**Product:** a benchtop automated XYZ liquid handler with a syringe pump

**Who needs it**
- Chromatography laboratories that draw, dilute and inject samples by hand all day.
- A computer gives the orders; a technician loads racks.

**Volume and maker**
- 300 a year.
- We are an instrument maker with machining, sheet-metal, assembly and test rooms. Outside suppliers cover castings, mouldings, profiles, glass, electronics and finishing.

**Bench**
- At most 1050 mm wide and 700 mm deep, moving parts included, cords and tubes aside.
- At most 55 kg, for a two-person lift.

**Samples**
- The probe covers at least 550 x 300 mm, reaches 150 mm down and lands within 1 mm of a taught point.
- Any vial to any other (up, across, down) in 5 s.
- Five of our racks, loaded from the front. Each is 316 x 116 mm, with 11.6 mm locating holes at (135, ±42), (-121, -42) and (-139, 42) from its centre.
- At least two racks hold capped vials, caps 125 mm above the rack's foot. Push through caps with 40 N; vials must stay in the rack when the probe withdraws.
- Wash the probe inside and out between samples. Inject into the customer's chromatograph.

**Liquid**
- Water, ethanol and their mixtures.
- Draw 4 mL in one stroke; meter 100 µL within 2%.
- Deliver against 4 bar; a blocked line must do no damage.
- The syringe comes off without tools.
- Tube connections: 1/4-28 flat-bottom.

**Safety and surroundings**
- The probe must not drop when power fails.
- Hold a 4 L spill.
- 5 to 40 °C; wiped with 70% ethanol.
- 100 to 240 V, C14 inlet, IEC 61010-1.

**Design reasoning**

**What the bench and the racks decide**

Five racks 116 mm wide, side by side, need about 600 mm of bed. I set them at a 120.5 mm pitch. The electronics and pump need a cabinet, and mine comes out 142 mm wide. Behind the bed it would add that width to the 575 mm that the gantry sweeps from the beam's back to the arm's farthest fitting: 717 mm, over the 700 allowed. So it stands at the left end, where there is width to spare.

Racks go in from the front. A portal with a rail at each end of the cross-arm is stiffest, but its front rail would run across the loading side. I take a cantilever: one beam along the back, and an arm reaching forward from it. The beam is bolted to the cabinet at one end and to a 30 mm thick upright at the other.

The arm's worst load is a probe held fast while the drive pulls it up, which adds to the arm's weight. At full reach the probe is 529 mm in front of the X rail's seat. With the Z drive stalled at 67 N the pull alone is 35 N m, or about 960 N across the rail's 37 mm width. This calls for a wide ball guide.

The pump stays in the cabinet. With its plate, motors and guide it weighs about 2 kg, nearly as much as the whole Z column, and on the arm it would nearly double the load at the tip. The price is a long transfer tube.

The base is 4 mm aluminium, 610 x 914 mm, with folded skirts and two welded stiffeners. Its flat weighs 6.0 kg; in steel it would be 17.5 kg, taking my 47 kg design mass to about 59. The stiffeners are 40 x 25 mm extruded tubes with 6 mm walls, which give the feet's M6 studs a full 6 mm of thread. They weigh 1.5 kg each and keep 90% of the stiffness of solid bars, which would be 2.4 kg each.

**Moving in five seconds**

X and Y use steppers with integral lead screws, of 20 and 12 mm lead. With 200 steps a turn, one step is 0.10 and 0.06 mm. The full 614 mm of X takes 31 turns, about 15 a second if it gets two seconds. The screws run inside the extruded beam and arm, out of the drips.

For Z, a fine screw of 2 mm lead would hold itself when power fails. But 150 mm up and 150 mm down is 150 turns; in the three seconds left that is 50 a second, too fast for a stepper under load. I use a toothed belt at 45 mm a turn. The motor's detent of 25 N mm gives 25 / 7.16 = 3.5 N at the belt, against about 2 N of slide and probe. That holds only a slide at rest; one already on its way down can run past it. So the motor carries a spring-applied brake of 200 N mm, which closes when the power goes. It adds 0.2 kg and 30 mm behind the motor, and stands through a hole in the diverter's bracket.

**Piercing a cap and leaving the vial behind**

The motor's 480 N mm on a 7.16 mm pitch radius stalls at 67 N. I rate it at 48 N to leave room for friction.

The probe must outlast the stall. At the top of the stroke 188 mm of it stands free between the sleeve under its holder and the guide in the column's foot. A 316 tube 2.3 mm outside and 0.8 mm inside, fixed at one end and pinned at the other, buckles at π²EI/(0.7 x 188)², about 149 N. A 1.5 mm tube of the same bore would go at about 25 N, short of the 40 N that a cap may need. The thicker probe makes a larger hole in each septum.

To keep vials in the rack, something must stand still above the cap while the probe rises. A mast that travels with its probe would need a separate stripper. So the slide runs inside the column, its neck passing through a front slot, and the fixed foot does the stripping.

The foot's underside is 227 mm above the bench. A rack on the tray brings its caps to only 175 mm. I could lower the column 46 mm, but the rinse well's top is at 210 mm and allows 17. Instead, two risers 46 mm high lift the capped racks, so caps stand at 221 mm, 6 mm under the foot. The column can still be unclamped and lowered by hand for low racks, once the rinse cup and the capped racks on the risers are lifted off. Washing there needs a shorter cup, which isn't in the model yet.

**Metering, and a blocked line**

A 10.3 mm glass bore and a 60 mm stroke sweep 5.0 mL. The pump screw has 2 mm lead, so a step is 0.01 mm, or 0.83 µL. The arm's 12 mm lead would give 5 µL, worse than the 2 µL allowed on 100 µL.

That fine screw is also a hazard. At 185 N mm and about 30% efficiency it pushes 2π x 185 x 0.3 / 2 = 174 N, about 21 bar behind a blocked probe. A relief valve set at 6 bar therefore opens from the syringe's own passage, whichever way the selector valve stands.

The selector is a PEEK body with a UHMW-PE rotor on a lapped seat. At 6 bar over the whole 12 mm face, liquid could lift the rotor with 68 N; disc springs hold it with 140 N. The PTFE plunger tip has an O-ring inside its skirt to keep it on the glass. A thumbscrew frees the plunger, and the syringe unscrews by its collar.

For washing, solvent runs out of the probe into a 4 mm well and rises around it. For injection, the probe enters a PTFE seal through a 60 degree funnel and fills the loop of a bought six-port valve.

**Making 300 a year**

- Beam, arm and column are extrusions, sawn and drilled; the arm and column are also milled. The rail seats, screw channels and column dovetail come from the die, so these sections need even walls and open channels.
- Cabinet, base, tray and risers are laser-cut and bent, with one inside radius per thickness and holes clear of the bends.
- Carriages, clamp, caps and foot are milled from 6061. The X carriage's motor pocket is open at top and bottom, so a cutter runs straight through. Pins, plunger and seals are turned.
- The front cover is cast polyurethane, open at the back. A steel injection tool makes little sense for 300.
- The tray has 20 mm walls and TIG-welded corners, and its pins are riveted flush to keep it tight, which a leak test must show. Inside it holds 391 x 646 x 18 mm, 4.5 L.

I buy the guides, motors with screws, belt, bushes, diverter and injection valves, fittings, power supply and sensors. The supply hangs 188 mm above the deck, away from spills, in a cabinet with slots in its side and rear. The keypad has one unbroken film for wiping.

**Putting it together**

Feet and chassis go on the base, then the beam with its rail. The X carriage slides on before the upright closes the end. The X motor and end bearing are tightened with the nut run up to each, so that the screw finds its own line. The arm arrives complete with its drive. The column is built on the bench and clamped on after the electronics, pump and covers. Syringe, probe and tray come last, followed by leak and earth tests.

**Check against the brief**

- Bench space: met as drawn. It sweeps about 974 x 627 mm; at full X the Z motor's brake overhangs the base by about 57 mm.
- Mass: 47.4 kg as drawn, by the design figure, but not yet met with the changes that this list calls for. The front, right end and top of a guard 1.0 x 0.65 x 0.6 m are 1.64 m², or 5.9 kg in 3 mm polycarbonate, which leaves 1.7 kg of the 7.6 kg in hand for its frame, its panels above the beam and cabinet, the drip pans and the tray's higher walls. The total must be worked out again with them.
- Travel: met, 614 x 340 x 175 mm. All five racks are in reach except the last 4 mm at the front and 2 mm at the left.
- Landing within 1 mm: to be tested. The arm is slotted along most of its length and twists more easily than a closed tube, so its twist at full reach under 48 N must be worked out first.
- Vial to vial in 5 s: to be tested.
- Racks: met. Five places, loaded from the front; the uneven pins accept a rack one way round.
- Piercing: met at 48 N while the tip is held. If the tip can skid at full reach, π²EI/(2 x 174)² is only 21 N, so a crash onto a hard flat surface can bend the probe. This stays open: past the cap, the controller must limit the Z motor's downward push to less than that.
- Vials stay put: met by geometry on the two risers, after a 6 mm lift. Capped vials elsewhere are not stripped.
- Washing and injection: provided, but the well washes only the lowest 40 mm of the probe's outside. Tall vials can wet more, so the well must go deeper into its 95 mm insert; carry-over to be tested.
- 4 mL stroke: met, 5.0 mL. 100 µL within 2%: to be tested.
- 4 bar: designed for 5 bar, where the plunger needs 42 N of the 80 N rated. Leak-tightness and relief at 6 bar are to be tested.
- Syringe off without tools: met.
- Tube connections: 1/4-28 at the pump, its relief vent, diverter, probe and injection port. Not met elsewhere: the drains are push-on, the injection valve has its own nuts, and the line filter beside it takes plain 1.6 mm tube. The brief makes no such exceptions, and I ask the buyer whether the gravity drains and the high-pressure injection valve with its filter may stay as they are. C14 inlet: met. Computer orders: an RS-232 socket is drawn; its commands aren't shown and must be tested.
- Probe on power failure: met on paper by the Z motor's brake, which holds 200 / 7.16 = 28 N at the belt against 2 N. How far a moving slide runs before the brake closes is to be tested.
- 4 L spill: not met. The tray holds 4.5 L on a level bench, but racks standing in it take up part of that, and it is enough only while they displace less than about 0.4 L. Leaks at the pump and the injection module fall outside it, on the deck. The tray's walls must rise by a height worked out from the racks' displacement, and with them the injection valve, which overhangs the back wall, and the column's lower stop, which lets the foot down to 1 mm above them. The pump and the injection module need drip pans that drain into the tray.
- Water and ethanol: the wetted materials resist both by handbook. But ethanol burns, and a spill's vapour can enter the cabinet's low side slots; ventilation and ignition sources must be worked out before release, with the guard closed.
- Temperature and ethanol wiping: to be tested.
- IEC 61010-1: not met without a guard, and otherwise to be tested. The supply takes 100 to 240 V, and the cabinet's metal panels and pump plate are earthed. But the gantry is open, and the X screw can push 2π x 560 / 20 = 176 N before friction. The stop key only halts the motor pulses, so hand safety needs a proper assessment. A clear guard with an interlocked front door must keep hands away from the probe; the door must slide, as a hinged one would swing out past the 700 mm. Door and stop key must both cut the 24 V of the motors and the Z brake together, or the brake would stay open and let the probe fall. The model below has none of the changes that this list still calls for; they have 76 x 73 mm of bench to share, and I can't release it before they are in.

design.py (build123d, millimetres) builds the pieces and their assembly, and ends with product, the parts list, where each made piece names the folder of its shop programs. Its other words: bodies: what moves as one, the first standing still; joins: how the copies of a body hold; joints: a tree, each at 0 in the pose drawn; stops: copies that meet at the end of a range; couples: gears, screws, belts and cables; cables: drawn only; order: each copy with the way it comes from, and how far; show: about six seconds of the product at work; in_place: wound, tied or threaded where it sits; carries: the load of its use; yearly: how many are made in a year; spec: the ratings, loads, sizes and flows of such a product. Part 1 of 4:

FILE: design.py
"""XYZ liquid handler with syringe pump. The front faces +x; the gantry's X axis runs along y, its Y axis along x."""
from collections import namedtuple
from math import cos, radians, sin, tan

from build123d import *

X, Y, Z = Vector(1, 0, 0), Vector(0, 1, 0), Vector(0, 0, 1)
CUT, BOTH = Mode.SUBTRACT, (-1, 1)
UNF = 6.35  # 1/4-28 flat-bottom port
PITCH = {3: 0.5, 4: 0.7, 5: 0.8, 6: 1, UNF: 0.907, 8: 1.25, 12: 1.5}
CORE = {3: 2.5, 4: 3.3, 5: 4.2, 6: 5, UNF: 5.5, 8: 6.8, 12: 10.5}
CLEAR = {3: 3.4, 3.5: 3.9, 4: 4.5, 5: 5.5, 6: 6.6}
COUNTERBORE = {3: 6.5, 4: 7.5, 5: 9, 6: 11}
HEADS = {"ISO4762": {3: (5.5, 3), 4: (7, 4), 5: (8.5, 5), 6: (10, 6)}, "ISO7045": {3: (5.6, 2.4), 4: (8, 3.1)},
         "ISO7380": {3: (5.7, 1.65), 4: (7.6, 2.2)}, "TAPPING": {3.5: (6.6, 2.9)}}
CLINCH_HOLE = 5.4  # self-clinching nut M4
TIGHT, PRESS = 0.08, 0.04  # interference of PTFE, and of metal
O_CORD, O_GLAND, O_GROOVE = 1.5, 1.2, 2  # O-rings are squeezed 20%

# Base and cabinet
BASE_D, BASE_W, BASE_H, BASE_T, DECK = 610, 914, 30, 4, 48
STIFFENER, STIFFENER_T, STIFFENER_L, STIFFENER_X = (40, 25), 6, 896, (84, 526)
FOOT_D, FOOT_H, FOOT_Y = 38, 19, (110, 457, 804)
SHEET, SEAM_GAP, COAT_GAP = 2, 0.6, 0.3
CAB_L, CAB_W, CAB_H, SEAM = 430, 142, 389, 304
SIDE, INSIDE = CAB_W / 2, CAB_W / 2 - SHEET
VENTS, VENT_PITCH, VENT_SIZE, VENT_AT = 35, 9.25, (26, 3), (197, 34)
NOSE, NOSE_SIDE, NOSE_HALF, BROW, BROW_BACK, COVER_T, COVER_FLOOR = 529, 522, 48, 337, 49, 4, 10
KEYPAD, START_KEY, STOP_KEY, DISPLAY = (88, 60, 1.5), (18, 10), (64, 23), (42, 11)
START_AT, STOP_AT, DISPLAY_AT, KEY_TRAVEL, FILM = (-26, 17), (0, -9), (9, 17), 0.4, 0.25
STUD_D, STUD_L, STUD_NOTCH = 25, 27, (4, (10, 16))
BOARD_SIZE, BOARD_HOLES, STANDOFF_H = (200, 130, 1.6), (94, 118), 10
HEADERS = {"x motor": (-72, 55), "y motor": (-44, 55), "z motor": (-16, 55), "pump motor": (24, 55), "valve motor": (52, 55), "keypad": (70, 12),
           "power": (-80, -54), "inputs": (-80, 0), "outputs": (-76, -26), "serial": (-50, -55), "z arm": (-20, -55), "x home": (20, -55),
           "y home": (40, -55), "pump home": (60, -55), "valve home": (78, -55)}

# Gantry
BEAM_L, BEAM_H, BEAM_FRONT, BEAM_BACK, BEAM_T, BEAM_MOUTH = 694, 136, 98, 8, 4, 58
BEAM_PORTS = (44, 82, 94)  # middle and pitches
UPRIGHT = (132, 30, 282)
ARM_L, ARM_W, ARM_H, ARM_T, ARM_SEAT = 464, 60, 54, 3, -24
CARRIAGE_L, CARRIAGE_H, EARS_W, EARS_T, PLATE_T, X_SCREW = 63, 76, 77, 12, 6, 32
CHAIN, CHAIN_R, CHAIN_AT = (10, 22), 25, (20, 350)
Y_CARRIAGE_L, Y_CARRIAGE_SIDE, CLAMP_BACK, CLAMP_FACE, CLAMP_H, JAW_T = 62, 20, 31, 40, 46, 6
CAP_T, CAP_BEVEL, CAP_BOSS = 11, 7, 10
DOVETAIL_LAND, DOVETAIL_DEEP, HOOK_H, JAW_HEEL = 1.5, 2.7, 6.5, 1.5
X_RANGE, Y_RANGE, HEIGHT_RANGE, Z_STROKE, PUMP_STROKE = (-2, 612), (-4, 336), (-158, 1), 175, 60
PUMP_RANGE = (-PUMP_STROKE - 1, 0.5)  # with overtravel
SCREW_D, X_LEAD, Y_LEAD, PUMP_LEAD, BELT_LEAD, NUT_D, NUT_FLANGE = 10, 20, 12, 2, 45, 16, 4
BUSH, END_BUSH = (8, 10, 8), (6, 8, 8)  # the screws' journals lie under their roots
STATION_Y = Y_RANGE[0] + 2  # rinse well and ports lie short of the stop
SENSOR_D, SENSOR_PITCH, SENSOR_L = 5, 0.5, 25
Guide = namedtuple("Guide", "width height top block_w block_l")
WIDE_21, WIDE_12 = Guide(37, 11, 21, 68, 59), Guide(24, 8.5, 14, 40, 60)
NEMA17, NEMA23 = (42.3, 31, 22), (56.4, 47.14, 38.1)  # face, hole pitch, pilot

# Z arm
COLUMN_D, COLUMN_W, COLUMN_H, COLUMN_T, END_T = 72, 52, 324, 4, 5
SLOT_Y, SLOT_W, NECK_H = -3, 10, 34
SCALE_TOP, SCALE_TICKS, SCALE_X, TICK_PITCH, TICK = 209, 17, -11, 10, (6, 1, 0.2)
RODS, ROD_D, ROD_HOLE, ROD_SEAT = [(21.5, -11.5), (-9, -6.5)], 7.97, 8, 3
BELT_X, BELT_Y, DRIVE_Z, IDLER_Z, PULLEY_D, BELT_W, BELT_T = -4, 10.5, 50, 303.5, 13.6, 6, 1.2
BELT_PLATE, CHANNEL, BELT_PITCH, TOOTH, TEETH_HELD = (18.6, 19, 5), (8.4, 1), 3, (2, 1.2), 6  # HTD 3M belt
BELT_BACK = BELT_X + PULLEY_D / 2 + BELT_T
SLIDE_Z, SLIDE_H, SLIDE_FRONT = 229, 54, 29
HOLDER_X, HOLDER_Y, HOLDER_H, HOLDER_KEY = (40, 61), (-17, 8), 40, 2
PROBE_AT, PROBE_D, PROBE_BORE, PROBE_L, COLLAR_H = (47, -11), 2.3, 0.8, 266, 1.5  # it buckles at twice the drive's stall force
SLEEVE_D, SLEEVE_L, SLEEVE_BORE, SLEEVE_LAND, BOX_BACK, BOX_H, THIN = 12.7, 38, 4, 12, -57, 63, 1.5
GLAND_AT, LEAD_AT = (-21, 2), (-46, 2)
SEAL_D, SEAL_HEAD, GUIDE_BORE, FUNNEL_D, FUNNEL_ANGLE = 7, 11, 2.5, 5, 60
POINT_D, POINT_L = 1.3, 2
BRAKE_D, BRAKE_L, BRACKET_PITCH = 36, 30, 46  # the bracket's screws pass beside the brake

# Pump: 5 mL syringe
PAD, PLATE_BACK, PLATE_W, PLATE_Z = (64, -199, 20), -15, 94, (-240, 60)
VALVE_D, VALVE_L, VALVE_FLAT, VALVE_TOP, VALVE_RIM, EAR_T = 35, 33, 16, 14.5, 3.5, 6
ROTOR_D, ROTOR_L, ROTOR_FACE, ROTOR_BORE, TANG, TANG_L, TANG_OFF = 16, 12.5, 12, 16.2, 4, 7, 1
SPRING_H, THRUST_H, RACE_T, FACE_R, FACE_HOLE, GROOVE_DEEP = 3.5, 5, 1.5, 3.5, 2, 1.6
PORT_X, PORT_DEEP, PASSAGE, PORT_ANGLES = 20, 7, 1.5, {"probe": 30, "inlet": 150, "syringe": 270}
RELIEF_ANGLE, RELIEF_DEEP, RELIEF_OUT = 210, 8.5, 10
BARREL_D, BARREL_BORE, BARREL_L, BARREL_TOP, COLLAR_BORE, NOSE_BORE = 14, 10.3, 85, -20, 14.1, 2
BARREL_MOUTH, SKIRT_MOUTH = (11.5, 1.5), 9  # lead-ins for the seals
PLUNGER_D, KNOB_D, KNOB_Z = 8, 17, (-8, -3)
FINGER_TOP, FINGER_W, FINGER_H, PLUNGER_L, TIP_L = -109, 7, 8, 66, 15
SKIRT_BORE, SKIRT_L, TIP_RING, NOSE_RING, NOSE_WASHER, NOSE_SPIGOT = 8.2, 4, 1.8, -4, 1, 3
PUMP_SCREW, PUMP_RAIL_Y, SHELF, ANGLE = -42, 32, -192, (50, 30, 5, 68)

# Bed
TRAY_D, TRAY_W, TRAY_H, RACK_PITCH, RACKS = 395, 650, 20, 120.5, 5
RISER_L, RISER_W, RISER_H = 316, 116, 46
RACK_PINS = [(135, -42), (135, 42), (-121, -42), (-139, 42)]
PIN_D, PIN_FLANGE, PIN_LAND, PIN_CONE, PIN_H = 7, 11, 1.5, 4.5, 8
RIVET_D, RIVET_HEAD, DOWEL_H, RINSE_POST, WELD_GAP = 5, 7, 4, (12, 20), 0.2
CUP_D, CUP_H, CUP_DEEP, INSERT_D, INSERT_H = 50, 105, 40, 18, 95
CUP_BORE, SOCKET, WELL = 44, (12, 26.5), (4, 40)
INJECTOR_D, INJECTOR_W, INJECTOR_H, INJECTOR_LIP, INJECTOR_VALVE = 165, 190, 100, 14, (44, 40)
BAR_L, BAR_W, BAR_T, LOOP_R = 152, 70, 12, 26
INJECTION_D, INJECTION_Z, BAR_PORT_L, TUBE_GRIP, NEEDLE_SEAL, PORT_CAP_TOP = 9, (-20, 1.5), 16, 2.9, (-11.5, -5.5), 5

# Origins of the sub-assemblies
BASE = Pos(0, 0, DECK)
CAB = Pos(7, 83, DECK)
BEAM = CAB * Pos(41, SIDE, 208)
POST = Pos(81, BEAM.position.Y + BEAM_L, DECK)
ARM = BEAM * Pos(WIDE_21.top + CARRIAGE_L + PLATE_T, 42, 0)
CARRIAGE = ARM * Pos(56, 0, 0)
COLUMN = CARRIAGE * Pos(0, CLAMP_FACE + COLUMN_W / 2, -24)
SLIDE = COLUMN * Pos(0, 0, SLIDE_Z)
CAP = COLUMN * Pos(0, 0, COLUMN_H)
PROBE = SLIDE * Pos(*PROBE_AT, 0)
PUMP = CAB * Pos(NOSE - COVER_T + 1, 0, 254)
SYRINGE = PUMP * Pos(PORT_X, 0, 0)
PUMP_SLIDE = PUMP * Pos(PUMP_SCREW, 0, FINGER_TOP - FINGER_H)
TRAY = Pos(404.5, 543, DECK)
RACK = [Pos(423, 305 + k * RACK_PITCH, DECK + SHEET) for k in range(RACKS)]
RINSE = Pos(PROBE.position.X + STATION_Y, 362, DECK + SHEET)
INJECTOR = Pos(107.5, 743, DECK)
BAR = Pos(RINSE.position.X, POST.position.Y, 163)
KEYS = CAB * Plane((NOSE - BROW_BACK / 2, 0, (BROW + CAB_H) / 2), Y, (CAB_H - BROW, 0, BROW_BACK)).location * Pos(0, 0, -KEYPAD[2])


def on(origin, way, *points):
    """Places at points of a sub-assembly, their z pointing out of the face."""
    return [origin * Plane(p, Y if abs(way.X) > 0.5 else X, way).location for p in points]


def grid(place, dx, dy, nx=2, ny=2):
    return [place * Pos((i - (nx - 1) / 2) * dx, (j - (ny - 1) / 2) * dy) for i in range(nx) for j in range(ny)]


def radial(angle):
    return Vector(0, cos(radians(angle)), sin(radians(angle)))


FLIP, QUARTERS = Rot(180, 0, 0), (180, 90, 270, 0)
[X_RAIL] = on(BEAM, X, (0, BEAM_L / 2, 0))
[X_BLOCK] = on(BEAM, X, (0, ARM.position.Y - BEAM.position.Y, 0))
[X_MOTOR] = on(BEAM, Y, (X_SCREW, -SHEET, 0))
[X_NUT] = on(BEAM, Y, (X_SCREW, ARM.position.Y - BEAM.position.Y + ARM_W / 2, 0))
[X_BEARING] = on(BEAM, Y, (X_SCREW, BEAM_L + UPRIGHT[1], 0))
[Y_RAIL], [Y_BLOCK] = on(ARM, Y, (222, ARM_SEAT, 0)), on(CARRIAGE, Y, (0, ARM_SEAT, 0))
[Y_MOTOR], [Y_NUT] = on(ARM, X, (-PLATE_T, 0, 0)), on(CARRIAGE, -X, (-Y_CARRIAGE_L / 2, 0, 0))
[Y_BUSH] = on(ARM, -X, (ARM_L - CAP_BOSS, 0, 0))
[Z_MOTOR, IDLER] = on(COLUMN, -Y, (BELT_X, COLUMN_W / 2, DRIVE_Z), (BELT_X, COLUMN_W / 2 - COLUMN_T, IDLER_Z))
[BELT_CLAMP] = on(SLIDE, -X, (BELT_BACK, BELT_Y, 40))
Z_BUSHES = on(SLIDE, Z, *[(*p, SLIDE_H) for p in RODS]) + on(SLIDE, -Z, *[(*p, 0) for p in RODS])
PUMP_RAIL, PUMP_BLOCK = [p * Rot(0, 0, 90) for p in on(PUMP, -X, (PLATE_BACK, PUMP_RAIL_Y, -125), (PLATE_BACK, PUMP_RAIL_Y, FINGER_TOP - FINGER_H + 20))]
PUMP_MOTOR, PUMP_NUT = PUMP * Pos(PUMP_SCREW, 0, SHELF - ANGLE[2]), PUMP_SLIDE * Pos(0, 0, WIDE_12.block_w) * Rot(0, 0, 55)
VALVE_MOTOR, ROTOR = on(PUMP, X, (PLATE_BACK, 0, 0), (THRUST_H / 2, 0, 0))
FACE_PORT = {name: Rot(0, 0, a) * Pos(FACE_R, 0, ROTOR_L) for name, a in PORT_ANGLES.items()}
VALVE_PORT = {name: on(SYRINGE, radial(a), radial(a) * VALVE_FLAT)[0] for name, a in PORT_ANGLES.items()}
[RELIEF] = on(SYRINGE, radial(RELIEF_ANGLE), radial(RELIEF_ANGLE) * VALVE_D / 2)
RELIEF_PORT = RELIEF * Pos(0, 0, RELIEF_OUT)
BOARD, SUPPLY = on(CAB, -Y, (270, SIDE - STANDOFF_H, 110), (270, INSIDE, 237))  # the supply hangs on the wall, high above spills
SUPPLY_STUDS = grid(SUPPLY, 214, 0, 2, 1)
[INLET, SWITCH, SERIAL, INPUTS, OUTPUTS] = on(CAB, -X, (0, -23, 59), (0, 25, 59), (0, 10, 235), (0, -40, 235), (0, -40, 179))
[Z_PLUG, Y_GROMMET] = on(CAB, Y, (77, SIDE, 292), (61, SIDE, 155))
CHAIN_ENDS = [BEAM * Pos(*CHAIN_AT, BEAM_T - BEAM_H / 2),
              BEAM * Pos(CHAIN_AT[0] + 2 * CHAIN_R, ARM.position.Y - BEAM.position.Y + 4, -CARRIAGE_H / 2) * Rot(0, 180, 0)]
[CONDUIT_CLIP] = on(BEAM, -X, (-BEAM_BACK, 398, 35))
[Y_LEAD_HOLE] = on(ARM, X, (0, -34, -8))
[Z_GROMMET], LEAD_GROMMET = on(COLUMN, Y, (-10, COLUMN_W / 2, 11)), CAP * Pos(*LEAD_AT, END_T + THIN)
[X_SENSOR], [Y_SENSOR] = on(CAB, Y, (108, SIDE, 177)), on(ARM, Z, (23, 10, ARM_T - ARM_H / 2))
[Z_SENSOR], [PUMP_SENSOR] = on(COLUMN, X, (COLUMN_T - COLUMN_D / 2, -6, 278)), on(PUMP, -X, (PLATE_BACK, 0, FINGER_TOP + 1.5))
SENSORS = [(X_SENSOR, 9, SHEET), (Y_SENSOR, 3, ARM_T), (Z_SENSOR, 14, COLUMN_T)]  # place, reach, wall
[LAMP], EARTH = on(CAB, X, (NOSE - COVER_T, -29, 314)), CAB * Pos(45, -10, SHEET)
EARTH_STUDS = [CAB * Pos(70, -25, SHEET), *on(CAB, Y, (50, -INSIDE, 163)), *on(CAB, -Y, (186, INSIDE, 338))]  # chassis, side panel, top cover
[PUMP_EARTH] = on(PUMP, -X, (PLATE_BACK, -32, -50))
BUMPERS = [on(ARM, Y * s, (-30, s * ARM_W / 2, 31))[0] for s in BOTH]
CORNERS = grid(BASE * Pos(BASE_D / 2, BASE_W / 2), BASE_D - 4 * BASE_T, BASE_W - 4 * BASE_T)
FEET = on(Pos(), -Z, *[(x, y, FOOT_H) for x in STIFFENER_X for y in FOOT_Y])
TRAY_PINS = [rack * Pos(*p) for rack in RACK for p in RACK_PINS]
DOWEL_HOLES = grid(TRAY * Pos(115, 0), 0, 620, 1)
DOWELS = [p * FLIP for p in DOWEL_HOLES] + [Pos(220, 842, DECK + SHEET)]
RISER_PINS = [rack * Pos(*p, RISER_H) for rack in RACK[:2] for p in RACK_PINS]
[INJECTION_VALVE] = on(INJECTOR, X, (INJECTOR_D / 2 - SHEET, *INJECTOR_VALVE))
[INJECTOR_GROMMET] = on(INJECTOR, -X, (-INJECTOR_D / 2, -60, 60))
INJECTOR_LAMPS = on(INJECTOR, X, *[(INJECTOR_D / 2 - SHEET, y, 67) for y in (-63, -44)])
LOOP = INJECTION_VALVE * Pos(16, 15, 32) * Rot(0, 0, 37)
LOOP_LEGS = [Rot(0, 0, 180 + s * 16) * Pos(LOOP_R, 0) for s in BOTH]
FILTER = TRAY * Pos(-162, 160, SHEET + 6) * Rot(0, 0, 65)  # it lies behind the rack places
BAR_PORTS = [BAR * Pos(0, -55 + 14 * k, -2) for k in range(4)]
BRACKET = COLUMN * Pos(46, COLUMN_W / 2 + 41, DRIVE_Z)
SOLENOID = BRACKET * Pos(11, -27, -52)
[BOX_FACE] = on(CAP, -X, (BOX_BACK, 0, -35))
SENSING_PLUG, VALVE_PLUG = on(CAP, Y, *[(BOX_BACK + 12, COLUMN_W / 2, z) for z in (-10, -22)])

# Screws: each place lies on the tapped face; grip is what lies between it and the head
# Screws on motors, guides and all that travels, and the pulley's set screw, take thread locker
Screws = namedtuple("Screws", "standard d length grip places")
SCREWS = {
    "Chassis screw": Screws("ISO7045", 4, 6, SHEET, grid(CAB * Pos(215, -5, 0), 370, 90)),
    "Side screw": Screws("ISO7045", 4, 8, SHEET, on(CAB, -Y, *[(12.5, -INSIDE, 31 + 112 * k) for k in range(3)])),
    "Cover screw": Screws("ISO7045", 4, 8, SHEET, [p for s in BOTH for p in on(CAB, Y * s, *[(36 + 185 * k, s * INSIDE, SEAM + 8) for k in range(3)])]),
    "Front cover screw": Screws("ISO4762", 4, 16, COVER_FLOOR, grid(CAB * Pos(455, 0, 0), 0, 108, 1)),
    "Lip screw": Screws("TAPPING", 3.5, 9.5, SHEET, on(CAB, Y, (422, INSIDE, 13))),
    "Stud screw": Screws("ISO4762", 5, 12, SHEET, on(CAB, -Y, (52, SIDE, 362), (404, SIDE, 362))),
    "Bond screw": Screws("ISO7045", 4, 8, 0.8, [PUMP_EARTH]),
    "Earth screw": Screws("ISO7045", 4, 8, SHEET + 0.8, [EARTH * Pos(0, 0, -SHEET)]),
    "Board screw": Screws("ISO7045", 3, 6, BOARD_SIZE[2], grid(BOARD, *BOARD_HOLES, 3)),
    "Upright screw": Screws("ISO4762", 6, 16, BASE_T, grid(POST * Pos(0, UPRIGHT[1] / 2) * FLIP, 92, 0, 2, 1)),
    "Beam screw": Screws("ISO4762", 6, 16, SHEET, grid(on(BEAM, -Y, (BEAM_PORTS[0], 0, 0))[0], *BEAM_PORTS[1:])),
    "Beam end screw": Screws("ISO4762", 6, 35, 23, grid(on(BEAM, Y, (BEAM_PORTS[0], BEAM_L, 0))[0], *BEAM_PORTS[1:])),
    "X rail screw": Screws("ISO4762", 4, 12, 5.7, grid(X_RAIL, 50, 22, 13)),
    "X block screw": Screws("ISO4762", 5, 25, 19, grid(X_BLOCK * Pos(0, 0, WIDE_21.top), 29, 60)),
    "X motor screw": Screws("ISO4762", 4, 10, 5, grid(X_MOTOR * FLIP, NEMA23[1], NEMA23[1])),
    "X nut screw": Screws("ISO4762", 3, 10, NUT_FLANGE, grid(X_NUT, 0, 22, 1)),
    "End bearing screw": Screws("ISO7380", 4, 12, 4, grid(X_BEARING, 0, 32, 1)),
    "Chain screw": Screws("ISO7380", 3, 6, 2, [p for end in CHAIN_ENDS for p in grid(end * Pos(0, -30.5), 9, 0, 2, 1)]),
    "Conduit screw": Screws("ISO7045", 4, 6, 1, [CONDUIT_CLIP * Pos(14, 0)]),
    "Arm plate screw": Screws("ISO4762", 4, 16, PLATE_T, grid(Y_MOTOR, 68, 40)),
    "Arm screw": Screws("ISO4762", 4, 20, PLATE_T, grid(on(ARM, -X, (0, 0, 0))[0], 51, 40)),
    "Arm cap screw": Screws("ISO7380", 3, 8, ARM_T, on(ARM, -Z, *[(ARM_L - 5, s * 14, ARM_T - ARM_H / 2) for s in BOTH])),
    "Y rail screw": Screws("ISO4762", 4, 10, 4, grid(Y_RAIL, 40, 0, 10, 1)),
    "Y block screw": Screws("ISO4762", 3, 20, 17, grid(Y_BLOCK * Pos(0, 0, WIDE_12.top), 28, 28)),
    "Y motor screw": Screws("ISO4762", 3, 10, PLATE_T, grid(Y_MOTOR, NEMA17[1], NEMA17[1])),
    "Y nut screw": Screws("ISO4762", 3, 10, NUT_FLANGE, grid(Y_NUT, 0, 22, 1)),
    "Z clamp screw": Screws("ISO4762", 4, 20, 13, grid(on(CARRIAGE, Y, (0, Y_CARRIAGE_SIDE, 0))[0], 46, 12)),
    "Jaw screw": Screws("ISO4762", 4, 16, JAW_T + 1, on(CARRIAGE, X, (COLUMN_D / 2 - 1, 35.5, 0))),
    "Stop screw": Screws("ISO4762", 3, 5, 0, on(CARRIAGE, -Y, (-3, CLAMP_FACE, (CLAMP_H + HEADS["ISO4762"][3][0]) / 2 - HEIGHT_RANGE[0]))),
    "Z motor screw": Screws("ISO4762", 4, 10, 5, grid(Z_MOTOR * FLIP, NEMA23[1], NEMA23[1])),
    "Idler screw": Screws("ISO7380", 4, 8, COLUMN_T, [IDLER * FLIP]),
    "Belt screw": Screws("ISO4762", 3, 10, BELT_PLATE[2], grid(BELT_CLAMP, 13, 0, 2, 1)),
    "Holder screw": Screws("ISO4762", 3, 40, HOLDER_X[1] - SLIDE_FRONT + 0.5, grid(on(SLIDE, X, (SLIDE_FRONT, SLOT_Y, HOLDER_H / 2))[0], 0, 22, 1)),
    "Column cap screw": Screws("ISO7380", 4, 16, END_T + THIN, on(CAP, Z, (-3, -19, 0), (26, 19, 0))),
    "Z foot screw": Screws("ISO7380", 4, 12, 2.5, on(COLUMN, -Z, (-3, -19, 0), (26, 19, 0))),
    "Spring clip screw": Screws("ISO7045", 3, 6, THIN + 0.6, [BOX_FACE * Pos(0, 0, -THIN)]),
    "Bracket screw": Screws("ISO7380", 3, 6, THIN, grid(Z_MOTOR * Pos(0, 0, -41) * FLIP, BRACKET_PITCH, 0, 2, 1)),
    "Solenoid screw": Screws("ISO7380", 3, 6, THIN, on(BRACKET, -X, (0, -27, -16), (0, -27, 6))),
    "Pump screw": Screws("TAPPING", 3.5, 13, 6, grid(on(PUMP, -X, (PLATE_BACK + 6, 0, sum(PLATE_Z) / 2))[0], 70, 284)),
    "Pump rail screw": Screws("ISO4762", 4, 10, 4, grid(PUMP_RAIL, 40, 0, 3, 1)),
    "Pump block screw": Screws("ISO4762", 3, 12, 9, grid(PUMP_BLOCK * Pos(0, 0, WIDE_12.top), 28, 28)),
    "Pump nut screw": Screws("ISO4762", 3, 10, NUT_FLANGE, grid(PUMP_NUT, 0, 22, 1)),
    "Pump motor screw": Screws("ISO4762", 3, 10, ANGLE[2], grid(PUMP_MOTOR, NEMA17[1], NEMA17[1])),
    "Angle screw": Screws("ISO4762", 4, 12, ANGLE[2], grid(on(PUMP, -X, (PLATE_BACK, 0, SHELF - 22))[0], 54, 0, 2, 1)),
    "Valve motor screw": Screws("ISO4762", 3, 8, 2, grid(VALVE_MOTOR * Rot(0, 0, 90) * FLIP, 50, 0, 2, 1)),
    "Valve screw": Screws("ISO4762", 4, 16, EAR_T, on(PUMP, X, (0, -22.5, 0), (0, 22.5, 0))),
    "Pump sensor screw": Screws("ISO7380", 3, 16, 8, grid(PUMP_SENSOR * Pos(0, -22), 0, 20, 1)),
    "Injector screw": Screws("ISO7045", 4, 6, SHEET, grid(INJECTOR * Pos(-(INJECTOR_D + INJECTOR_LIP) / 2, 0), 0, 150, 1)),
    "Injector cover screw": Screws("ISO7045", 4, 8, SHEET, [p for s in BOTH for p in grid(on(INJECTOR, Y * s, (0, s * (INJECTOR_W / 2 - SHEET), 14))[0], 135, 0, 2, 1)]),
    "Injection valve screw": Screws("ISO7380", 4, 10, 2 * SHEET, grid(INJECTION_VALVE, 0, 44, 1)),
    "Port bar screw": Screws("ISO4762", 5, 40, UPRIGHT[1], on(BAR, Y, (-132, 0, -BAR_T / 2), (-99, 0, -BAR_T / 2))),
}
CLINCH_NUTS = [p * Pos(0, 0, -SHEET) * FLIP for name in ("Side screw", "Cover screw", "X motor screw", "Injector cover screw") for p in SCREWS[name].places]


# Features that many pieces share; each works on the part that is being built
def span(size):
    return size if isinstance(size, tuple) else (-size / 2, size / 2)


def block(x, y, z, mode=Mode.ADD):
    """Each size is (from, to), or a length about the origin."""
    spans = [span(s) for s in (x, y, z)]
    with Locations(tuple(sum(s) / 2 for s in spans)):
        Box(*[abs(b - a) for a, b in spans], mode=mode)


def boss(d, z, places=(Pos(),), origin=Pos(), mode=Mode.ADD):
    with Locations(*[origin.inverse() * p * Pos(0, 0, sum(z) / 2) for p in places]):
        Cylinder(d / 2, abs(z[1] - z[0]), mode=mode)


def hole(d, z, places=(Pos(),), origin=Pos()):
    boss(d, z, places, origin, CUT)


def thread(d, depth, places=(Pos(),), origin=Pos(), blind=True):
    hole(d, (-depth, 0), places, origin)
    if blind:
        hole(CORE[d], (-depth - 3 * PITCH[d], 0), places, origin)


def tapped(origin, *names, through=None):
    for s in map(SCREWS.get, names):
        thread(s.d, through or s.length - s.grip + 1.5, s.places, origin, not through)


def clinched(origin, *names):
    for name in names:
        hole(CLINCH_HOLE, (-SHEET, 0), SCREWS[name].places, origin)


def cleared(origin, *names, sunk=0):
    for s in map(SCREWS.get, names):
        hole(CLEAR[s.d], (0, s.grip), s.places, origin)
        if sunk:
            hole(COUNTERBORE[s.d], (s.grip, sunk), s.places, origin)


def port(places, origin, deep=PORT_DEEP):
    """1/4-28 flat-bottom port."""
    hole(UNF, (1.8 - deep, 0), places, origin)
    hole(CORE[UNF], (-deep, 0), places, origin)


def flange(corner, out, up, width, leg, t=SHEET, wing=0):
    """A right-angled bend of inside radius t and its leg; corner is the middle of the outer mould line."""
    plane = Plane(corner, out, out.cross(up))
    with BuildPart() as bent:
        with BuildSketch(plane):
            with Locations((-2 * t, 2 * t)):
                Circle(2 * t)
                Circle(t, mode=CUT)
            Rectangle(2 * t, 2 * t, align=(Align.MAX, Align.MIN), mode=Mode.INTERSECT)
        extrude(amount=width / 2, both=True)
        with Locations(plane):
            block((-t, 0), (2 * t, leg), width + 2 * wing)
    add(bent.part)


def turned(*profile):
    """A profile of (diameter, z) corners revolved about z."""
    with BuildPart() as part:
        with BuildSketch(Plane.XZ):
            Polygon(*[(d / 2, z) for d, z in profile], align=None)
        revolve(axis=Axis.Z)
    return part.part


def tube(outside, bore, z):
    return turned((bore, z[0]), (outside, z[0]), (outside, z[1]), (bore, z[1]))


def ring_groove(d, bore, z):
    """The corners of an O-ring's groove, on a diameter d that stands in this bore."""
    return [(d, z - O_GROOVE / 2), (bore - 2 * O_GLAND, z - O_GROOVE / 2), (bore - 2 * O_GLAND, z + O_GROOVE / 2), (d, z + O_GROOVE / 2)]


def screw_port(centre, d, toward):
    """An extruded screw channel at the tap's core size, open over 60 degrees."""
    with Locations(Pos(*centre) * Rot(0, 0, toward)):
        Circle(CORE[d] / 2, mode=CUT)
        Polygon((0, 0), *[(1.2 * d, s * 1.2 * d * tan(radians(30))) for s in BOTH], align=None, mode=CUT)


def lead_in(mouth, bore, z, inward=-1):
    """The corners of a countersunk mouth."""
    return [(mouth, z), (bore, z + inward * (mouth - bore) / 2 / tan(radians(FUNNEL_ANGLE / 2)))]


def mirrored(half):
    """An outline from its half above the first axis."""
    return half + [(u, -v) for u, v in reversed(half)]


# Base and cabinet
def make_base():  # edges as round as the plate bends
    with BuildPart() as part:
        edge = 2 * BASE_T
        block((edge, BASE_D - edge), (edge, BASE_W - edge), (-BASE_T, 0))
        for s in BOTH:
            flange((BASE_D / 2, BASE_W / 2 * (1 + s), 0), Y * s, -Z, BASE_D - 2 * edge, BASE_H, BASE_T)
            flange((BASE_D / 2 * (1 + s), BASE_W / 2, 0), X * s, -Z, BASE_W - 2 * edge, BASE_H, BASE_T)
        tapped(BASE, "Chassis screw", "Front cover screw", "Earth screw", "Injector screw", through=BASE_T)
        cleared(BASE, "Upright screw")
        hole(PIN_FLANGE + 0.2, (-BASE_T, 0), DOWEL_HOLES[:1], BASE)  # a hole and a slot place the tray
        with BuildSketch(BASE.inverse() * DOWEL_HOLES[1]):
            SlotOverall(PIN_FLANGE + 4, PIN_FLANGE + 0.2, rotation=90)
        extrude(amount=-BASE_T, mode=CUT)
    return part.part


def corner_blank():
    with BuildPart() as part:
        boss(4 * BASE_T, (-BASE_H, 0))
        fillet(part.edges().group_by(Axis.Z)[-1], 2 * BASE_T - 0.5)
    return part.part


def make_base_corner():
    """A quarter round, welded between the skirts and dressed flush."""
    with BuildPart() as part:
        add(corner_blank())
        block((0, 2 * BASE_T), (0, 2 * BASE_T), (-BASE_H, 0), Mode.INTERSECT)
    return part.part


def make_stiffener():
    with BuildPart() as part:
        block(STIFFENER[0], STIFFENER_L, (0, STIFFENER[1]))
        block(STIFFENER[0] - 2 * STIFFENER_T, STIFFENER_L, (STIFFENER_T, STIFFENER[1] - STIFFENER_T), CUT)
        thread(6, STIFFENER_T, [Pos(0, y - BASE_W / 2) * FLIP for y in FOOT_Y], blind=False)
    return part.part


def make_chassis():
    with BuildPart() as part:
        block((0, CAB_L), (INSIDE, SIDE), (2 * SHEET, SEAM))
        flange((CAB_L / 2, SIDE, 0), -Z, -Y, CAB_L, CAB_W - 5)
        cleared(CAB, "Chassis screw", "Earth screw", "Beam screw", "Lip screw")
        clinched(CAB, "X motor screw")
        hole(4, (-SHEET, 0), EARTH_STUDS[:1] + SUPPLY_STUDS, CAB)
        hole(NEMA23[2] + 2, (0, SHEET), [X_MOTOR], CAB)  # the nut, run home, centres the motor before it is tightened
        hole(12, (-SHEET, 0), [Z_PLUG, Y_GROMMET], CAB)
        hole(SENSOR_D, (-SHEET, 0), [X_SENSOR], CAB)
        hole(4.2, (-STANDOFF_H, 0), SCREWS["Board screw"].places, CAB)
    return part.part


PANEL_CUTS = {"inlet": (27.5, 31), "switch": (19.2, 12.9), "serial": (11, 20), "inputs": (10, 38), "outputs": (10, 48)}


def make_rear_panel():
    with BuildPart() as part:
        block((0, SHEET), 2 * INSIDE - 4 * SHEET, (SHEET, SEAM + SHEET))
        block((0, SHEET), 2 * (INSIDE - COAT_GAP), (SEAM + SHEET, CAB_H - SHEET - SEAM_GAP))
        fillet(part.edges().filter_by(Axis.X).group_by(Axis.Z)[-1], SHEET)
        for s in BOTH:
            flange((0, s * INSIDE, SEAM / 2 + SHEET), Y * s, X, SEAM - 6, 22)
        clinched(CAB, "Side screw")
        for place, size in zip((INLET, SWITCH, SERIAL, INPUTS, OUTPUTS), PANEL_CUTS.values()):
            with Locations(CAB.inverse() * place):
                block(*size, (-SHEET, 0), CUT)
        with BuildSketch(Plane.YZ):  # warm air leaves here
            with Locations((0, 330)), GridLocations(8, 0, 12, 1):
                SlotOverall(60, 3, rotation=90)
        extrude(amount=SHEET, mode=CUT)
    return part.part


def make_side_panel():
    with BuildPart() as part:
        with BuildSketch(Plane.XZ):
            Rectangle(CAB_L, SEAM, align=Align.MIN)
            with Locations(VENT_AT), GridLocations(VENT_PITCH, 0, VENTS, 1):
                SlotOverall(*VENT_SIZE, rotation=-45, mode=CUT)
            with Locations((190, 0)):
                SlotOverall(314, 3, mode=CUT)
        extrude(amount=SHEET)
        cleared(CAB * Pos(0, -INSIDE, 0), "Side screw")
        hole(4, (-SHEET, 0), EARTH_STUDS[1:2], CAB * Pos(0, -INSIDE, 0))
    return part.part


def make_seam_strip():
    with BuildPart() as part:
        block((24, 413), (0, SHEET), (-12, 16))
        clinched(CAB * Pos(0, -INSIDE, SEAM), "Cover screw")
        hole(20, (-2 * SHEET, 0), [Z_PLUG], CAB * Pos(0, INSIDE - SHEET, SEAM))
    return part.part


def make_top_cover():
    with BuildPart() as part:
        block((0, CAB_L), CAB_W - 4 * SHEET, (-SHEET, 0))
        for s in BOTH:
            flange((CAB_L / 2, s * SIDE, 0), Y * s, -Z, CAB_L, CAB_H - SEAM - SEAM_GAP)
        cleared(CAB * Pos(0, 0, CAB_H), "Cover screw", "Stud screw")
        hole(4, (-SHEET, 0), EARTH_STUDS[2:], CAB * Pos(0, 0, CAB_H))
    return part.part


def nose(inset, side, bottom):
    """The front cover's body, its front moved in by inset, its sides and top by side."""
    plan = mirrored([(NOSE - inset, NOSE_HALF), (NOSE - 2 - inset, NOSE_HALF + 1), (NOSE_SIDE - inset, SIDE - side), (CAB_L, SIDE - side)])
    brow, top = BROW - 0.4 * inset, CAB_H - side
    with BuildPart() as part:
        with BuildSketch(Plane.XY.offset(brow)) as outline:
            Polygon(*plan, align=None)
        extrude(amount=bottom - brow)
        slope = Vector(-BROW_BACK, 0, CAB_H - BROW) * ((top - brow) / (CAB_H - BROW))
        extrude(outline.sketch, amount=slope.length, dir=slope.normalized())
        split(bisect_by=Plane.YZ.offset(CAB_L + 1))
    return part.part


def make_front_cover():
    with BuildPart() as part:
        add(nose(0, 0, 8))
        fillet([e for e in part.edges() if abs(e.center().Y) > SIDE - 0.1 and e.center().X > CAB_L + 2 and e.center().Z > COVER_FLOOR], 2.5)
        add(nose(2, 2, 0))  # plinth
        block((CAB_L + 1, CAB_L + 12), CAB_W, (0, 8))
        add(nose(COVER_T, COVER_T + SHEET, COVER_FLOOR), mode=CUT)
        with BuildSketch(Plane.YZ.offset(CAB_L - 15)):  # lip under the panels
            with Locations((0, (CAB_H + 2) / 2)):
                RectangleRounded(2 * (INSIDE - COAT_GAP), CAB_H - 7.2, 3)
            with Locations((0, COVER_FLOOR)):
                Rectangle(2 * (INSIDE - COVER_T), CAB_H - SHEET - COVER_T - COVER_FLOOR, align=(Align.CENTER, Align.MIN), mode=CUT)
        extrude(amount=16)
        block((CAB_L - 15, NOSE_SIDE - 3), (INSIDE - 8, INSIDE - 1), (COVER_FLOOR - 1, 17))  # rib and pad for the lip screw
        block((CAB_L - 15, CAB_L + 1), (INSIDE - 1, INSIDE), (COVER_FLOOR - 1, 17))
        block((NOSE - COVER_T, NOSE), PLATE_W - 6, (33, 294), CUT)  # pump window
        with Locations(*[(NOSE, 0, 297 + 3 * k) for k in range(8)], (NOSE, 0, BROW - 3)):
            block(1.6, PLATE_W - 6, 1.2, CUT)  # ribbed band and label field
        with Locations(*[(NOSE, y, 0) for y in (-43.5, 0, 43.5)]):
            block(1, 1, (8, 33), CUT)
        boss(12, (-8, 0), SCREWS["Pump screw"].places, CAB)
        hole(2.8, (-9, 0), SCREWS["Pump screw"].places + SCREWS["Lip screw"].places, CAB)
        cleared(CAB, "Front cover screw")
        hole(3.1, (0, COVER_T), [LAMP], CAB)
        with Locations(CAB.inverse() * KEYS):
            block(KEYPAD[0] + 1.5, KEYPAD[1] + 1.5, (0, 2), CUT)
            with Locations(DISPLAY_AT):
                block(DISPLAY[0] + 5, DISPLAY[1] + 5, 8, CUT)
            with Locations(START_AT, STOP_AT):
                block(8, 5, 8, CUT)  # key tails
    return part.part


def make_keypad():
    with BuildPart() as part:
        with BuildSketch():
            RectangleRounded(*KEYPAD[:2], 1.5)
            for at, (w, h) in ((START_AT, START_KEY), (STOP_AT, STOP_KEY), (DISPLAY_AT, DISPLAY)):
                with Locations(at):
                    Rectangle(w + 0.6, h + 0.6, mode=CUT)
        extrude(amount=KEYPAD[2])
    return part.part


def make_overlay():
    """One unbroken film over the keys and the display."""
    with BuildPart() as part:
        with BuildSketch():
            RectangleRounded(*KEYPAD[:2], 1.5)
        extrude(amount=FILM)
    return part.part


def make_shield_stud():
    with BuildPart() as part:
        add(turned((0, 0), (STUD_D, 0), (STUD_D, STUD_L - 1), (STUD_D - 2, STUD_L), (0, STUD_L)))
        thread(5, 12, [FLIP])
    return part.part


def make_slotted_stud():
    with BuildPart() as part:
        add(make_shield_stud())
        block((STUD_NOTCH[0], STUD_D), STUD_D, STUD_NOTCH[1], CUT)
    return part.part


# X and Y axes
def beam_section():
    top, mouth = BEAM_H / 2, BEAM_MOUTH / 2
    with BuildSketch() as section:
        Polygon(*mirrored([(0, 22), (-4, 28), (-4, 42.5), (12, top - BEAM_T), (78, top - BEAM_T), (BEAM_FRONT - BEAM_T, 39), (BEAM_FRONT - BEAM_T, mouth),
                           (BEAM_FRONT, mouth), (BEAM_FRONT, 40), (80, top), (10, top), (-BEAM_BACK, 44)]), align=None)
        with Locations((0, -WIDE_21.width / 2)):  # the rail is set against this shoulder
            Rectangle(2, 3.5, align=(Align.MIN, Align.MAX))
        for x, _, z in (p.position - BEAM.position for p in SCREWS["Beam screw"].places):
            with Locations((x, z)):
                Circle(6.5)
            screw_port((x, z), 6, (35 if x < BEAM_PORTS[0] else 145) * (1 if z < 0 else -1))
    return section.sketch


def make_x_beam():
    with BuildPart() as part:
        extrude(Plane.XZ * beam_section(), BEAM_L, dir=Y)
        tapped(BEAM, "Beam screw", "Beam end screw")
        tapped(BEAM, "X rail screw", through=BEAM_BACK)
        tapped(BEAM, "Chain screw", "Conduit screw", through=BEAM_T)
    return part.part


def make_upright():
    with BuildPart() as part:
        block(UPRIGHT[0], (0, UPRIGHT[1]), (0, UPRIGHT[2]))
        cleared(POST, "Beam end screw", sunk=UPRIGHT[1])
        cleared(POST, "Port bar screw")
        tapped(POST, "Upright screw", "End bearing screw")
        hole(SCREW_D + 3, (-UPRIGHT[1], 0), [X_BEARING], POST)
    return part.part


def make_x_carriage():
    cheek = 7
    with BuildPart() as part:
        block((-PLATE_T - CARRIAGE_L, -PLATE_T), ARM_W, CARRIAGE_H)
        block((-PLATE_T - EARS_T, -PLATE_T), EARS_W, CARRIAGE_H)
        block((-PLATE_T - 41, 0), ARM_W - 2 * cheek, CARRIAGE_H, CUT)  # room for the Y motor
        block((-PLATE_T - 5, 0), ARM_W - 1, CARRIAGE_H, CUT)  # and for the heads of the arm's screws
        hole(NUT_D + 0.2, (-ARM_W, 0), [X_NUT], ARM)
        hole(CLEAR[4], (-PLATE_T - EARS_T, 0), [Y_LEAD_HOLE], ARM)
        cleared(ARM, "X block screw", sunk=CARRIAGE_L)
        tapped(ARM, "X nut screw", "Chain screw")
        tapped(ARM, "Arm plate screw", through=EARS_T)
        thread(4, cheek, BUMPERS, ARM, blind=False)
    return part.part


def make_arm_plate():  # it is unbolted and drawn out through the beam's mouth
    with BuildPart() as part:
        block((-PLATE_T, 0), EARS_W, BEAM_MOUTH - 2)
        fillet(part.edges().filter_by(Axis.X), 2)
        hole(NEMA17[2] + 0.2, (0, PLATE_T), [Y_MOTOR], ARM)
        hole(CLEAR[4], (-PLATE_T, 0), [Y_LEAD_HOLE], ARM)
        cleared(ARM, "Arm plate screw", "Arm screw", "Y motor screw")
    return part.part


def arm_section():
    with BuildSketch() as section:
        RectangleRounded(ARM_W, ARM_H, 2)
        with Locations((1.5, 0)):
            Rectangle(ARM_W / 2 - ARM_T - ARM_SEAT, ARM_H - 2 * ARM_T, mode=CUT)
        for _, y, z in (p.position - ARM.position for p in SCREWS["Arm screw"].places):
            with Locations((y, z)):
                RectangleRounded(7.6, 8, 1)
            screw_port((y, z), 4, 0 if y < 0 else 180)
    return section.sketch


def make_y_arm():
    with BuildPart() as part:
        extrude(Plane.YZ * arm_section(), ARM_L, dir=X)
        with BuildSketch(Plane.XZ.offset(-ARM_W / 2)):  # the slot's ends stop the carriage
            with Locations(((CARRIAGE.position - ARM.position).X + sum(Y_RANGE) / 2, 0)):
                RectangleRounded(Y_CARRIAGE_L + Y_RANGE[1] - Y_RANGE[0], 31, 3.5)
        extrude(amount=ARM_T, mode=CUT)
        tapped(ARM, "Arm screw")
        tapped(ARM, "Y rail screw", through=ARM_W / 2 + ARM_SEAT)
        cleared(ARM, "Arm cap screw")
        hole(SENSOR_D, (-ARM_T, 0), [Y_SENSOR], ARM)
    return part.part


def make_arm_cap():
    origin = ARM * Pos(ARM_L, 0, 0)
    with BuildPart() as part:
        block((0, CAP_T), ARM_W, ARM_H)
        chamfer(part.edges().group_by(Axis.X)[-1], CAP_BEVEL)
        block((-CAP_BOSS, 0), 40, (ARM_T - ARM_H / 2, ARM_H / 2 - ARM_T - 0.6))
        hole(END_BUSH[1], (-9, 0), [Y_BUSH], origin)
        hole(END_BUSH[1] - 0.2, (-10, 0), [Y_BUSH], origin)
        tapped(origin, "Arm cap screw")
    return part.part


def make_y_carriage():
    with BuildPart() as part:
        block(Y_CARRIAGE_L, (ARM_SEAT + WIDE_12.top, Y_CARRIAGE_SIDE), WIDE_12.block_w)
        hole(NUT_D + 0.2, (-Y_CARRIAGE_L, 0), [Y_NUT], CARRIAGE)
        cleared(CARRIAGE, "Y block screw", sunk=30)
        tapped(CARRIAGE, "Y nut screw", "Z clamp screw")
    return part.part


def make_z_clamp():
    back = -COLUMN_D / 2
    with BuildPart() as part:
        with BuildSketch():
            Polygon((back - JAW_T, CLAMP_BACK), (-back - 1, CLAMP_BACK), (-back - 1, CLAMP_FACE), (back - DOVETAIL_LAND, CLAMP_FACE),
                    (back + DOVETAIL_DEEP, CLAMP_FACE + DOVETAIL_LAND + DOVETAIL_DEEP), (back + DOVETAIL_DEEP, CLAMP_FACE + HOOK_H),
                    (back - JAW_T, CLAMP_FACE + HOOK_H), align=None)
        extrude(amount=CLAMP_H / 2, both=True)
        block(Y_CARRIAGE_L, (Y_CARRIAGE_SIDE, CLAMP_BACK), 24)
        cleared(CARRIAGE, "Z clamp screw", sunk=20)
        tapped(CARRIAGE, "Jaw screw")
    return part.part


def make_clamp_jaw():
    """The heel bears on the clamp; the screw draws the hook onto the column's dovetail."""
    front = COLUMN_D / 2
    with BuildPart() as part:
        with BuildSketch():
            Polygon((front - 1, CLAMP_BACK), (front + JAW_T, CLAMP_BACK), (front + JAW_T, CLAMP_FACE + HOOK_H), (front - DOVETAIL_DEEP, CLAMP_FACE + HOOK_H),
                    (front - DOVETAIL_DEEP, CLAMP_FACE + DOVETAIL_LAND + DOVETAIL_DEEP), (front, CLAMP_FACE + DOVETAIL_LAND), (front, CLAMP_BACK + JAW_HEEL),
                    (front - 1, CLAMP_BACK + JAW_HEEL), align=None)
        extrude(amount=CLAMP_H / 2, both=True)
        cleared(CARRIAGE, "Jaw screw")
    return part.part


# Z arm
def column_section():
    x, y = COLUMN_D / 2, COLUMN_W / 2
    with BuildSketch() as section:
        RectangleRounded(COLUMN_D, COLUMN_W, 1)
        Rectangle(COLUMN_D - 2 * COLUMN_T, COLUMN_W - 2 * COLUMN_T, mode=CUT)
        with Locations((0, 6 - y)), GridLocations(COLUMN_D - 8, 0, 2, 1):
            RectangleRounded(4, 8, 1)
        with BuildSketch(mode=CUT):  # dovetail for the clamp
            Polygon((x, DOVETAIL_LAND - y), (x, 7 - y), (x - 3, 7 - y), (x - 3, DOVETAIL_LAND + 3 - y), align=None)
            mirror(about=Plane.YZ)
        with BuildSketch(mode=CUT):  # flutes
            Polygon((1, -y), (17, -y), (13, 1.5 - y), (2, 1.5 - y), align=None)
            Polygon((-25, -y), (-15, -y), (-16, 0.8 - y), (-24, 0.8 - y), align=None)
            mirror(about=Plane.XZ)
        for x, y, _ in (p.position - CAP.position for p in SCREWS["Column cap screw"].places):
            with Locations((x, y)):
                Circle(4.2)
            screw_port((x, y), 4, 90 if y < 0 else 270)
    return section.sketch


def make_z_column():
    with BuildPart() as part:
        extrude(column_section(), COLUMN_H, dir=Z)
        with BuildSketch(Plane.YZ.offset(COLUMN_D / 2)):  # the slot's ends stop the slide
            with Locations((SLOT_Y, SLIDE_Z + HOLDER_H / 2 - Z_STROKE / 2)):
                SlotOverall(Z_STROKE + NECK_H, SLOT_W, rotation=90)
        extrude(amount=-COLUMN_T, mode=CUT)
        with BuildSketch(Plane.XZ.offset(-COLUMN_W / 2)):  # the idler slides to tension the belt
            with Locations((BELT_X, IDLER_Z)):
                SlotOverall(8, CLEAR[4], rotation=90)
        extrude(amount=COLUMN_T, mode=CUT)
        with BuildSketch(Plane.XZ.offset(COLUMN_W / 2)):  # height scale
            with Locations(*[(SCALE_X, SCALE_TOP - TICK_PITCH * k) for k in range(SCALE_TICKS)]):
                SlotOverall(*TICK[:2])
        extrude(amount=-TICK[2], mode=CUT)
        hole(NEMA23[2] + 0.2, (0, COLUMN_T), [Z_MOTOR], COLUMN)
        hole(8, (-COLUMN_T, 0), [Z_GROMMET], COLUMN)
        hole(SENSOR_D, (-COLUMN_T, 0), [Z_SENSOR], COLUMN)
        tapped(COLUMN, "Z motor screw", through=COLUMN_T)
        tapped(COLUMN, "Stop screw", through=COLUMN_T + 3)  # its head lands on the clamp
        tapped(COLUMN, "Column cap screw", "Z foot screw")
    return part.part


def make_column_cap():
    with BuildPart() as part:
        block(COLUMN_D + 2, COLUMN_W + 2, (0, END_T))
        fillet(part.edges().filter_by(Axis.Z), 3)
        hole(ROD_HOLE, (0, ROD_SEAT), [Pos(*p) for p in RODS])
        hole(12, (0, END_T), [Pos(*GLAND_AT)])
        cleared(CAP, "Column cap screw")
    return part.part


def make_z_foot():
    x, y = COLUMN_D / 2 + 1, COLUMN_W / 2 + 1
    with BuildPart() as part:
        with BuildSketch() as plan:
            Polygon((-x, -y), (68, -y), (68, 7), (x, 7), (x, y), (-x, y), align=None)
            corners = plan.vertices().group_by(Axis.X)
            fillet(corners[0] + corners[1], 5.5)
            fillet(plan.vertices().group_by(Axis.X)[-1], 12)
        extrude(amount=-END_T)
        hole(ROD_HOLE, (-ROD_SEAT, 0), [Pos(*p) for p in RODS])
        hole(SEAL_D, (-END_T, 0), [Pos(*PROBE_AT)])
        hole(12.5, (-END_T, 2 - END_T), [Pos(*PROBE_AT)])  # for the guide's ring
        cleared(COLUMN, "Z foot screw")
        hole(8.2, (2.5, END_T), SCREWS["Z foot screw"].places, COLUMN)
    return part.part


def make_z_slide():
    with BuildPart() as part:
        block((-17, SLIDE_FRONT), (-14, 1), (0, SLIDE_H))
        block((14, SLIDE_FRONT), (-19, -14), (0, SLIDE_H))
        block((BELT_BACK, 15), (1, 20), (26, SLIDE_H))  # belt lug
        hole(BUSH[1], (0, SLIDE_H), [Pos(*p) for p in RODS])
        tapped(SLIDE, "Holder screw", "Belt screw")
    return part.part

def make_belt_clamp():
    w, length, t = BELT_PLATE
    with BuildPart() as part:
        block(w, length, (0, t))
        block(CHANNEL[0], length, (0, CHANNEL[1]), CUT)  # shallower than the belt's back, to pinch it
        with BuildSketch(), GridLocations(0, BELT_PITCH, 1, TEETH_HELD):
            SlotCenterToCenter(BELT_W, TOOTH[0])
        extrude(amount=BELT_T + TOOTH[1], mode=CUT)
        cleared(BELT_CLAMP, "Belt screw")
    return part.part


def make_idler_axle():
    with BuildPart() as part:
        add(turned((0, 0), (9, 0), (9, 7), (4.98, 7), (4.98, 16), (3.2, 16), (3.2, 16.65), (4.98, 16.65), (4.98, 18), (0, 18)))
        thread(4, 5, [FLIP], blind=False)
        hole(CORE[4], (0, 6.3))
    return part.part


def make_holder_mount():
    with BuildPart() as part:
        block((HOLDER_X[0] - 3, HOLDER_X[0]), (HOLDER_Y[0] + 1, HOLDER_Y[1] - 1), (1, HOLDER_H - 1))
        with BuildSketch(Plane.YZ.offset(SLIDE_FRONT)):
            with Locations((SLOT_Y, HOLDER_H / 2)):
                SlotOverall(NECK_H, SLOT_W - 2, rotation=90)
        extrude(amount=HOLDER_X[0] + HOLDER_KEY - SLIDE_FRONT)
        cleared(SLIDE, "Holder screw")
    return part.part


BACKING, CONTACT = [on(PROBE, Y * s, (0, y - PROBE_AT[1], HOLDER_H / 2))[0] for s, y in zip(BOTH, HOLDER_Y)]


def make_probe_holder():
    with BuildPart() as part:
        block(HOLDER_X, HOLDER_Y, (0, HOLDER_H))
        fillet(part.edges().filter_by(Axis.Z), 1.5)
        with BuildSketch(Plane.YZ.offset(HOLDER_X[0])):  # the mount's key takes the thrust
            with Locations((SLOT_Y, HOLDER_H / 2)):
                SlotOverall(NECK_H + 0.05, SLOT_W - 1.95, rotation=90)
        extrude(amount=HOLDER_KEY + 0.3, mode=CUT)
        port([PROBE * Pos(0, 0, HOLDER_H)], SLIDE, PORT_DEEP + COLLAR_H)
        hole(PROBE_D + 0.5, (0, HOLDER_H), [PROBE], SLIDE)
        thread(8, 15.3, [PROBE * FLIP], SLIDE, blind=False)
        hole(CORE[8], (0, 17.3), [PROBE], SLIDE)
        thread(3, 9, [BACKING, CONTACT], SLIDE)  # a set screw backs the probe against the sprung sensing contact
        hole(CORE[3], (HOLDER_Y[0] - HOLDER_Y[1], 0), [CONTACT], SLIDE)
        cleared(SLIDE, "Holder screw")
    return part.part


def make_probe_sleeve():
    """The close bore at its lower end steadies the top of the probe's free length."""
    land = SLEEVE_LAND - SLEEVE_L
    return turned((GUIDE_BORE, -SLEEVE_L), (SLEEVE_D, -SLEEVE_L), (SLEEVE_D, 0), (6.4, 0), (6.4, 2), (8, 2), (8, 13.2), (6.4, 14),
                  (SLEEVE_BORE, 14), (SLEEVE_BORE, land), (GUIDE_BORE, land - 0.3))


def make_probe():
    return turned((PROBE_BORE, -PROBE_L), (POINT_D, -PROBE_L), (PROBE_D, POINT_L - PROBE_L), (PROBE_D, 0), (PROBE_BORE, 0))


def make_probe_collar():
    return tube(5.4, PROBE_D, (-COLLAR_H, 0))


def funnel(d, length, head):
    """A pressed-in bush that leads the probe in."""
    return turned((GUIDE_BORE, -length), (d - 0.6, -length), (d, 0.6 - length), (d, 0), (SEAL_HEAD, 0), (SEAL_HEAD, head), *lead_in(FUNNEL_D, GUIDE_BORE, head))


def make_probe_guide():
    return funnel(SEAL_D + TIGHT, END_T, 3)


def make_sensor_box():
    top = END_T + THIN
    with BuildPart() as part:
        block((BOX_BACK, BOX_BACK + THIN), COLUMN_W - 4 * THIN, (top - BOX_H, top - 2 * THIN))
        flange((BOX_BACK, 0, top), Z, X, COLUMN_W - 4 * THIN, 89, THIN, 2 * THIN)
        for s in BOTH:
            flange((BOX_BACK, s * COLUMN_W / 2, top - THIN - BOX_H / 2), Y * s, X, BOX_H - 2 * THIN, 19, THIN)
        hole(12.5, (0, top), [Pos(*GLAND_AT)])
        hole(8, (0, top), [Pos(*LEAD_AT)])
        hole(6, (-THIN, 0), [SENSING_PLUG, VALVE_PLUG], CAP)
        cleared(CAP, "Column cap screw", "Spring clip screw")
    return part.part


def make_valve_bracket():
    """It covers the Z motor, and holds the diverter a finger's width clear of the column."""
    with BuildPart() as part:
        block((-THIN, 0), (-40, -THIN), (-27, 28))
        flange((0, THIN, 0), Y, -X, 54, 78, THIN)
        flange((0, -21, 28 + 2 * THIN), Z, -X, 38, 78, THIN)
        hole(BRAKE_D + 1, (-41 - 2 * THIN, -41), [Z_MOTOR], BRACKET)  # the brake stands through it
        cleared(BRACKET, "Bracket screw", "Solenoid screw")
    return part.part
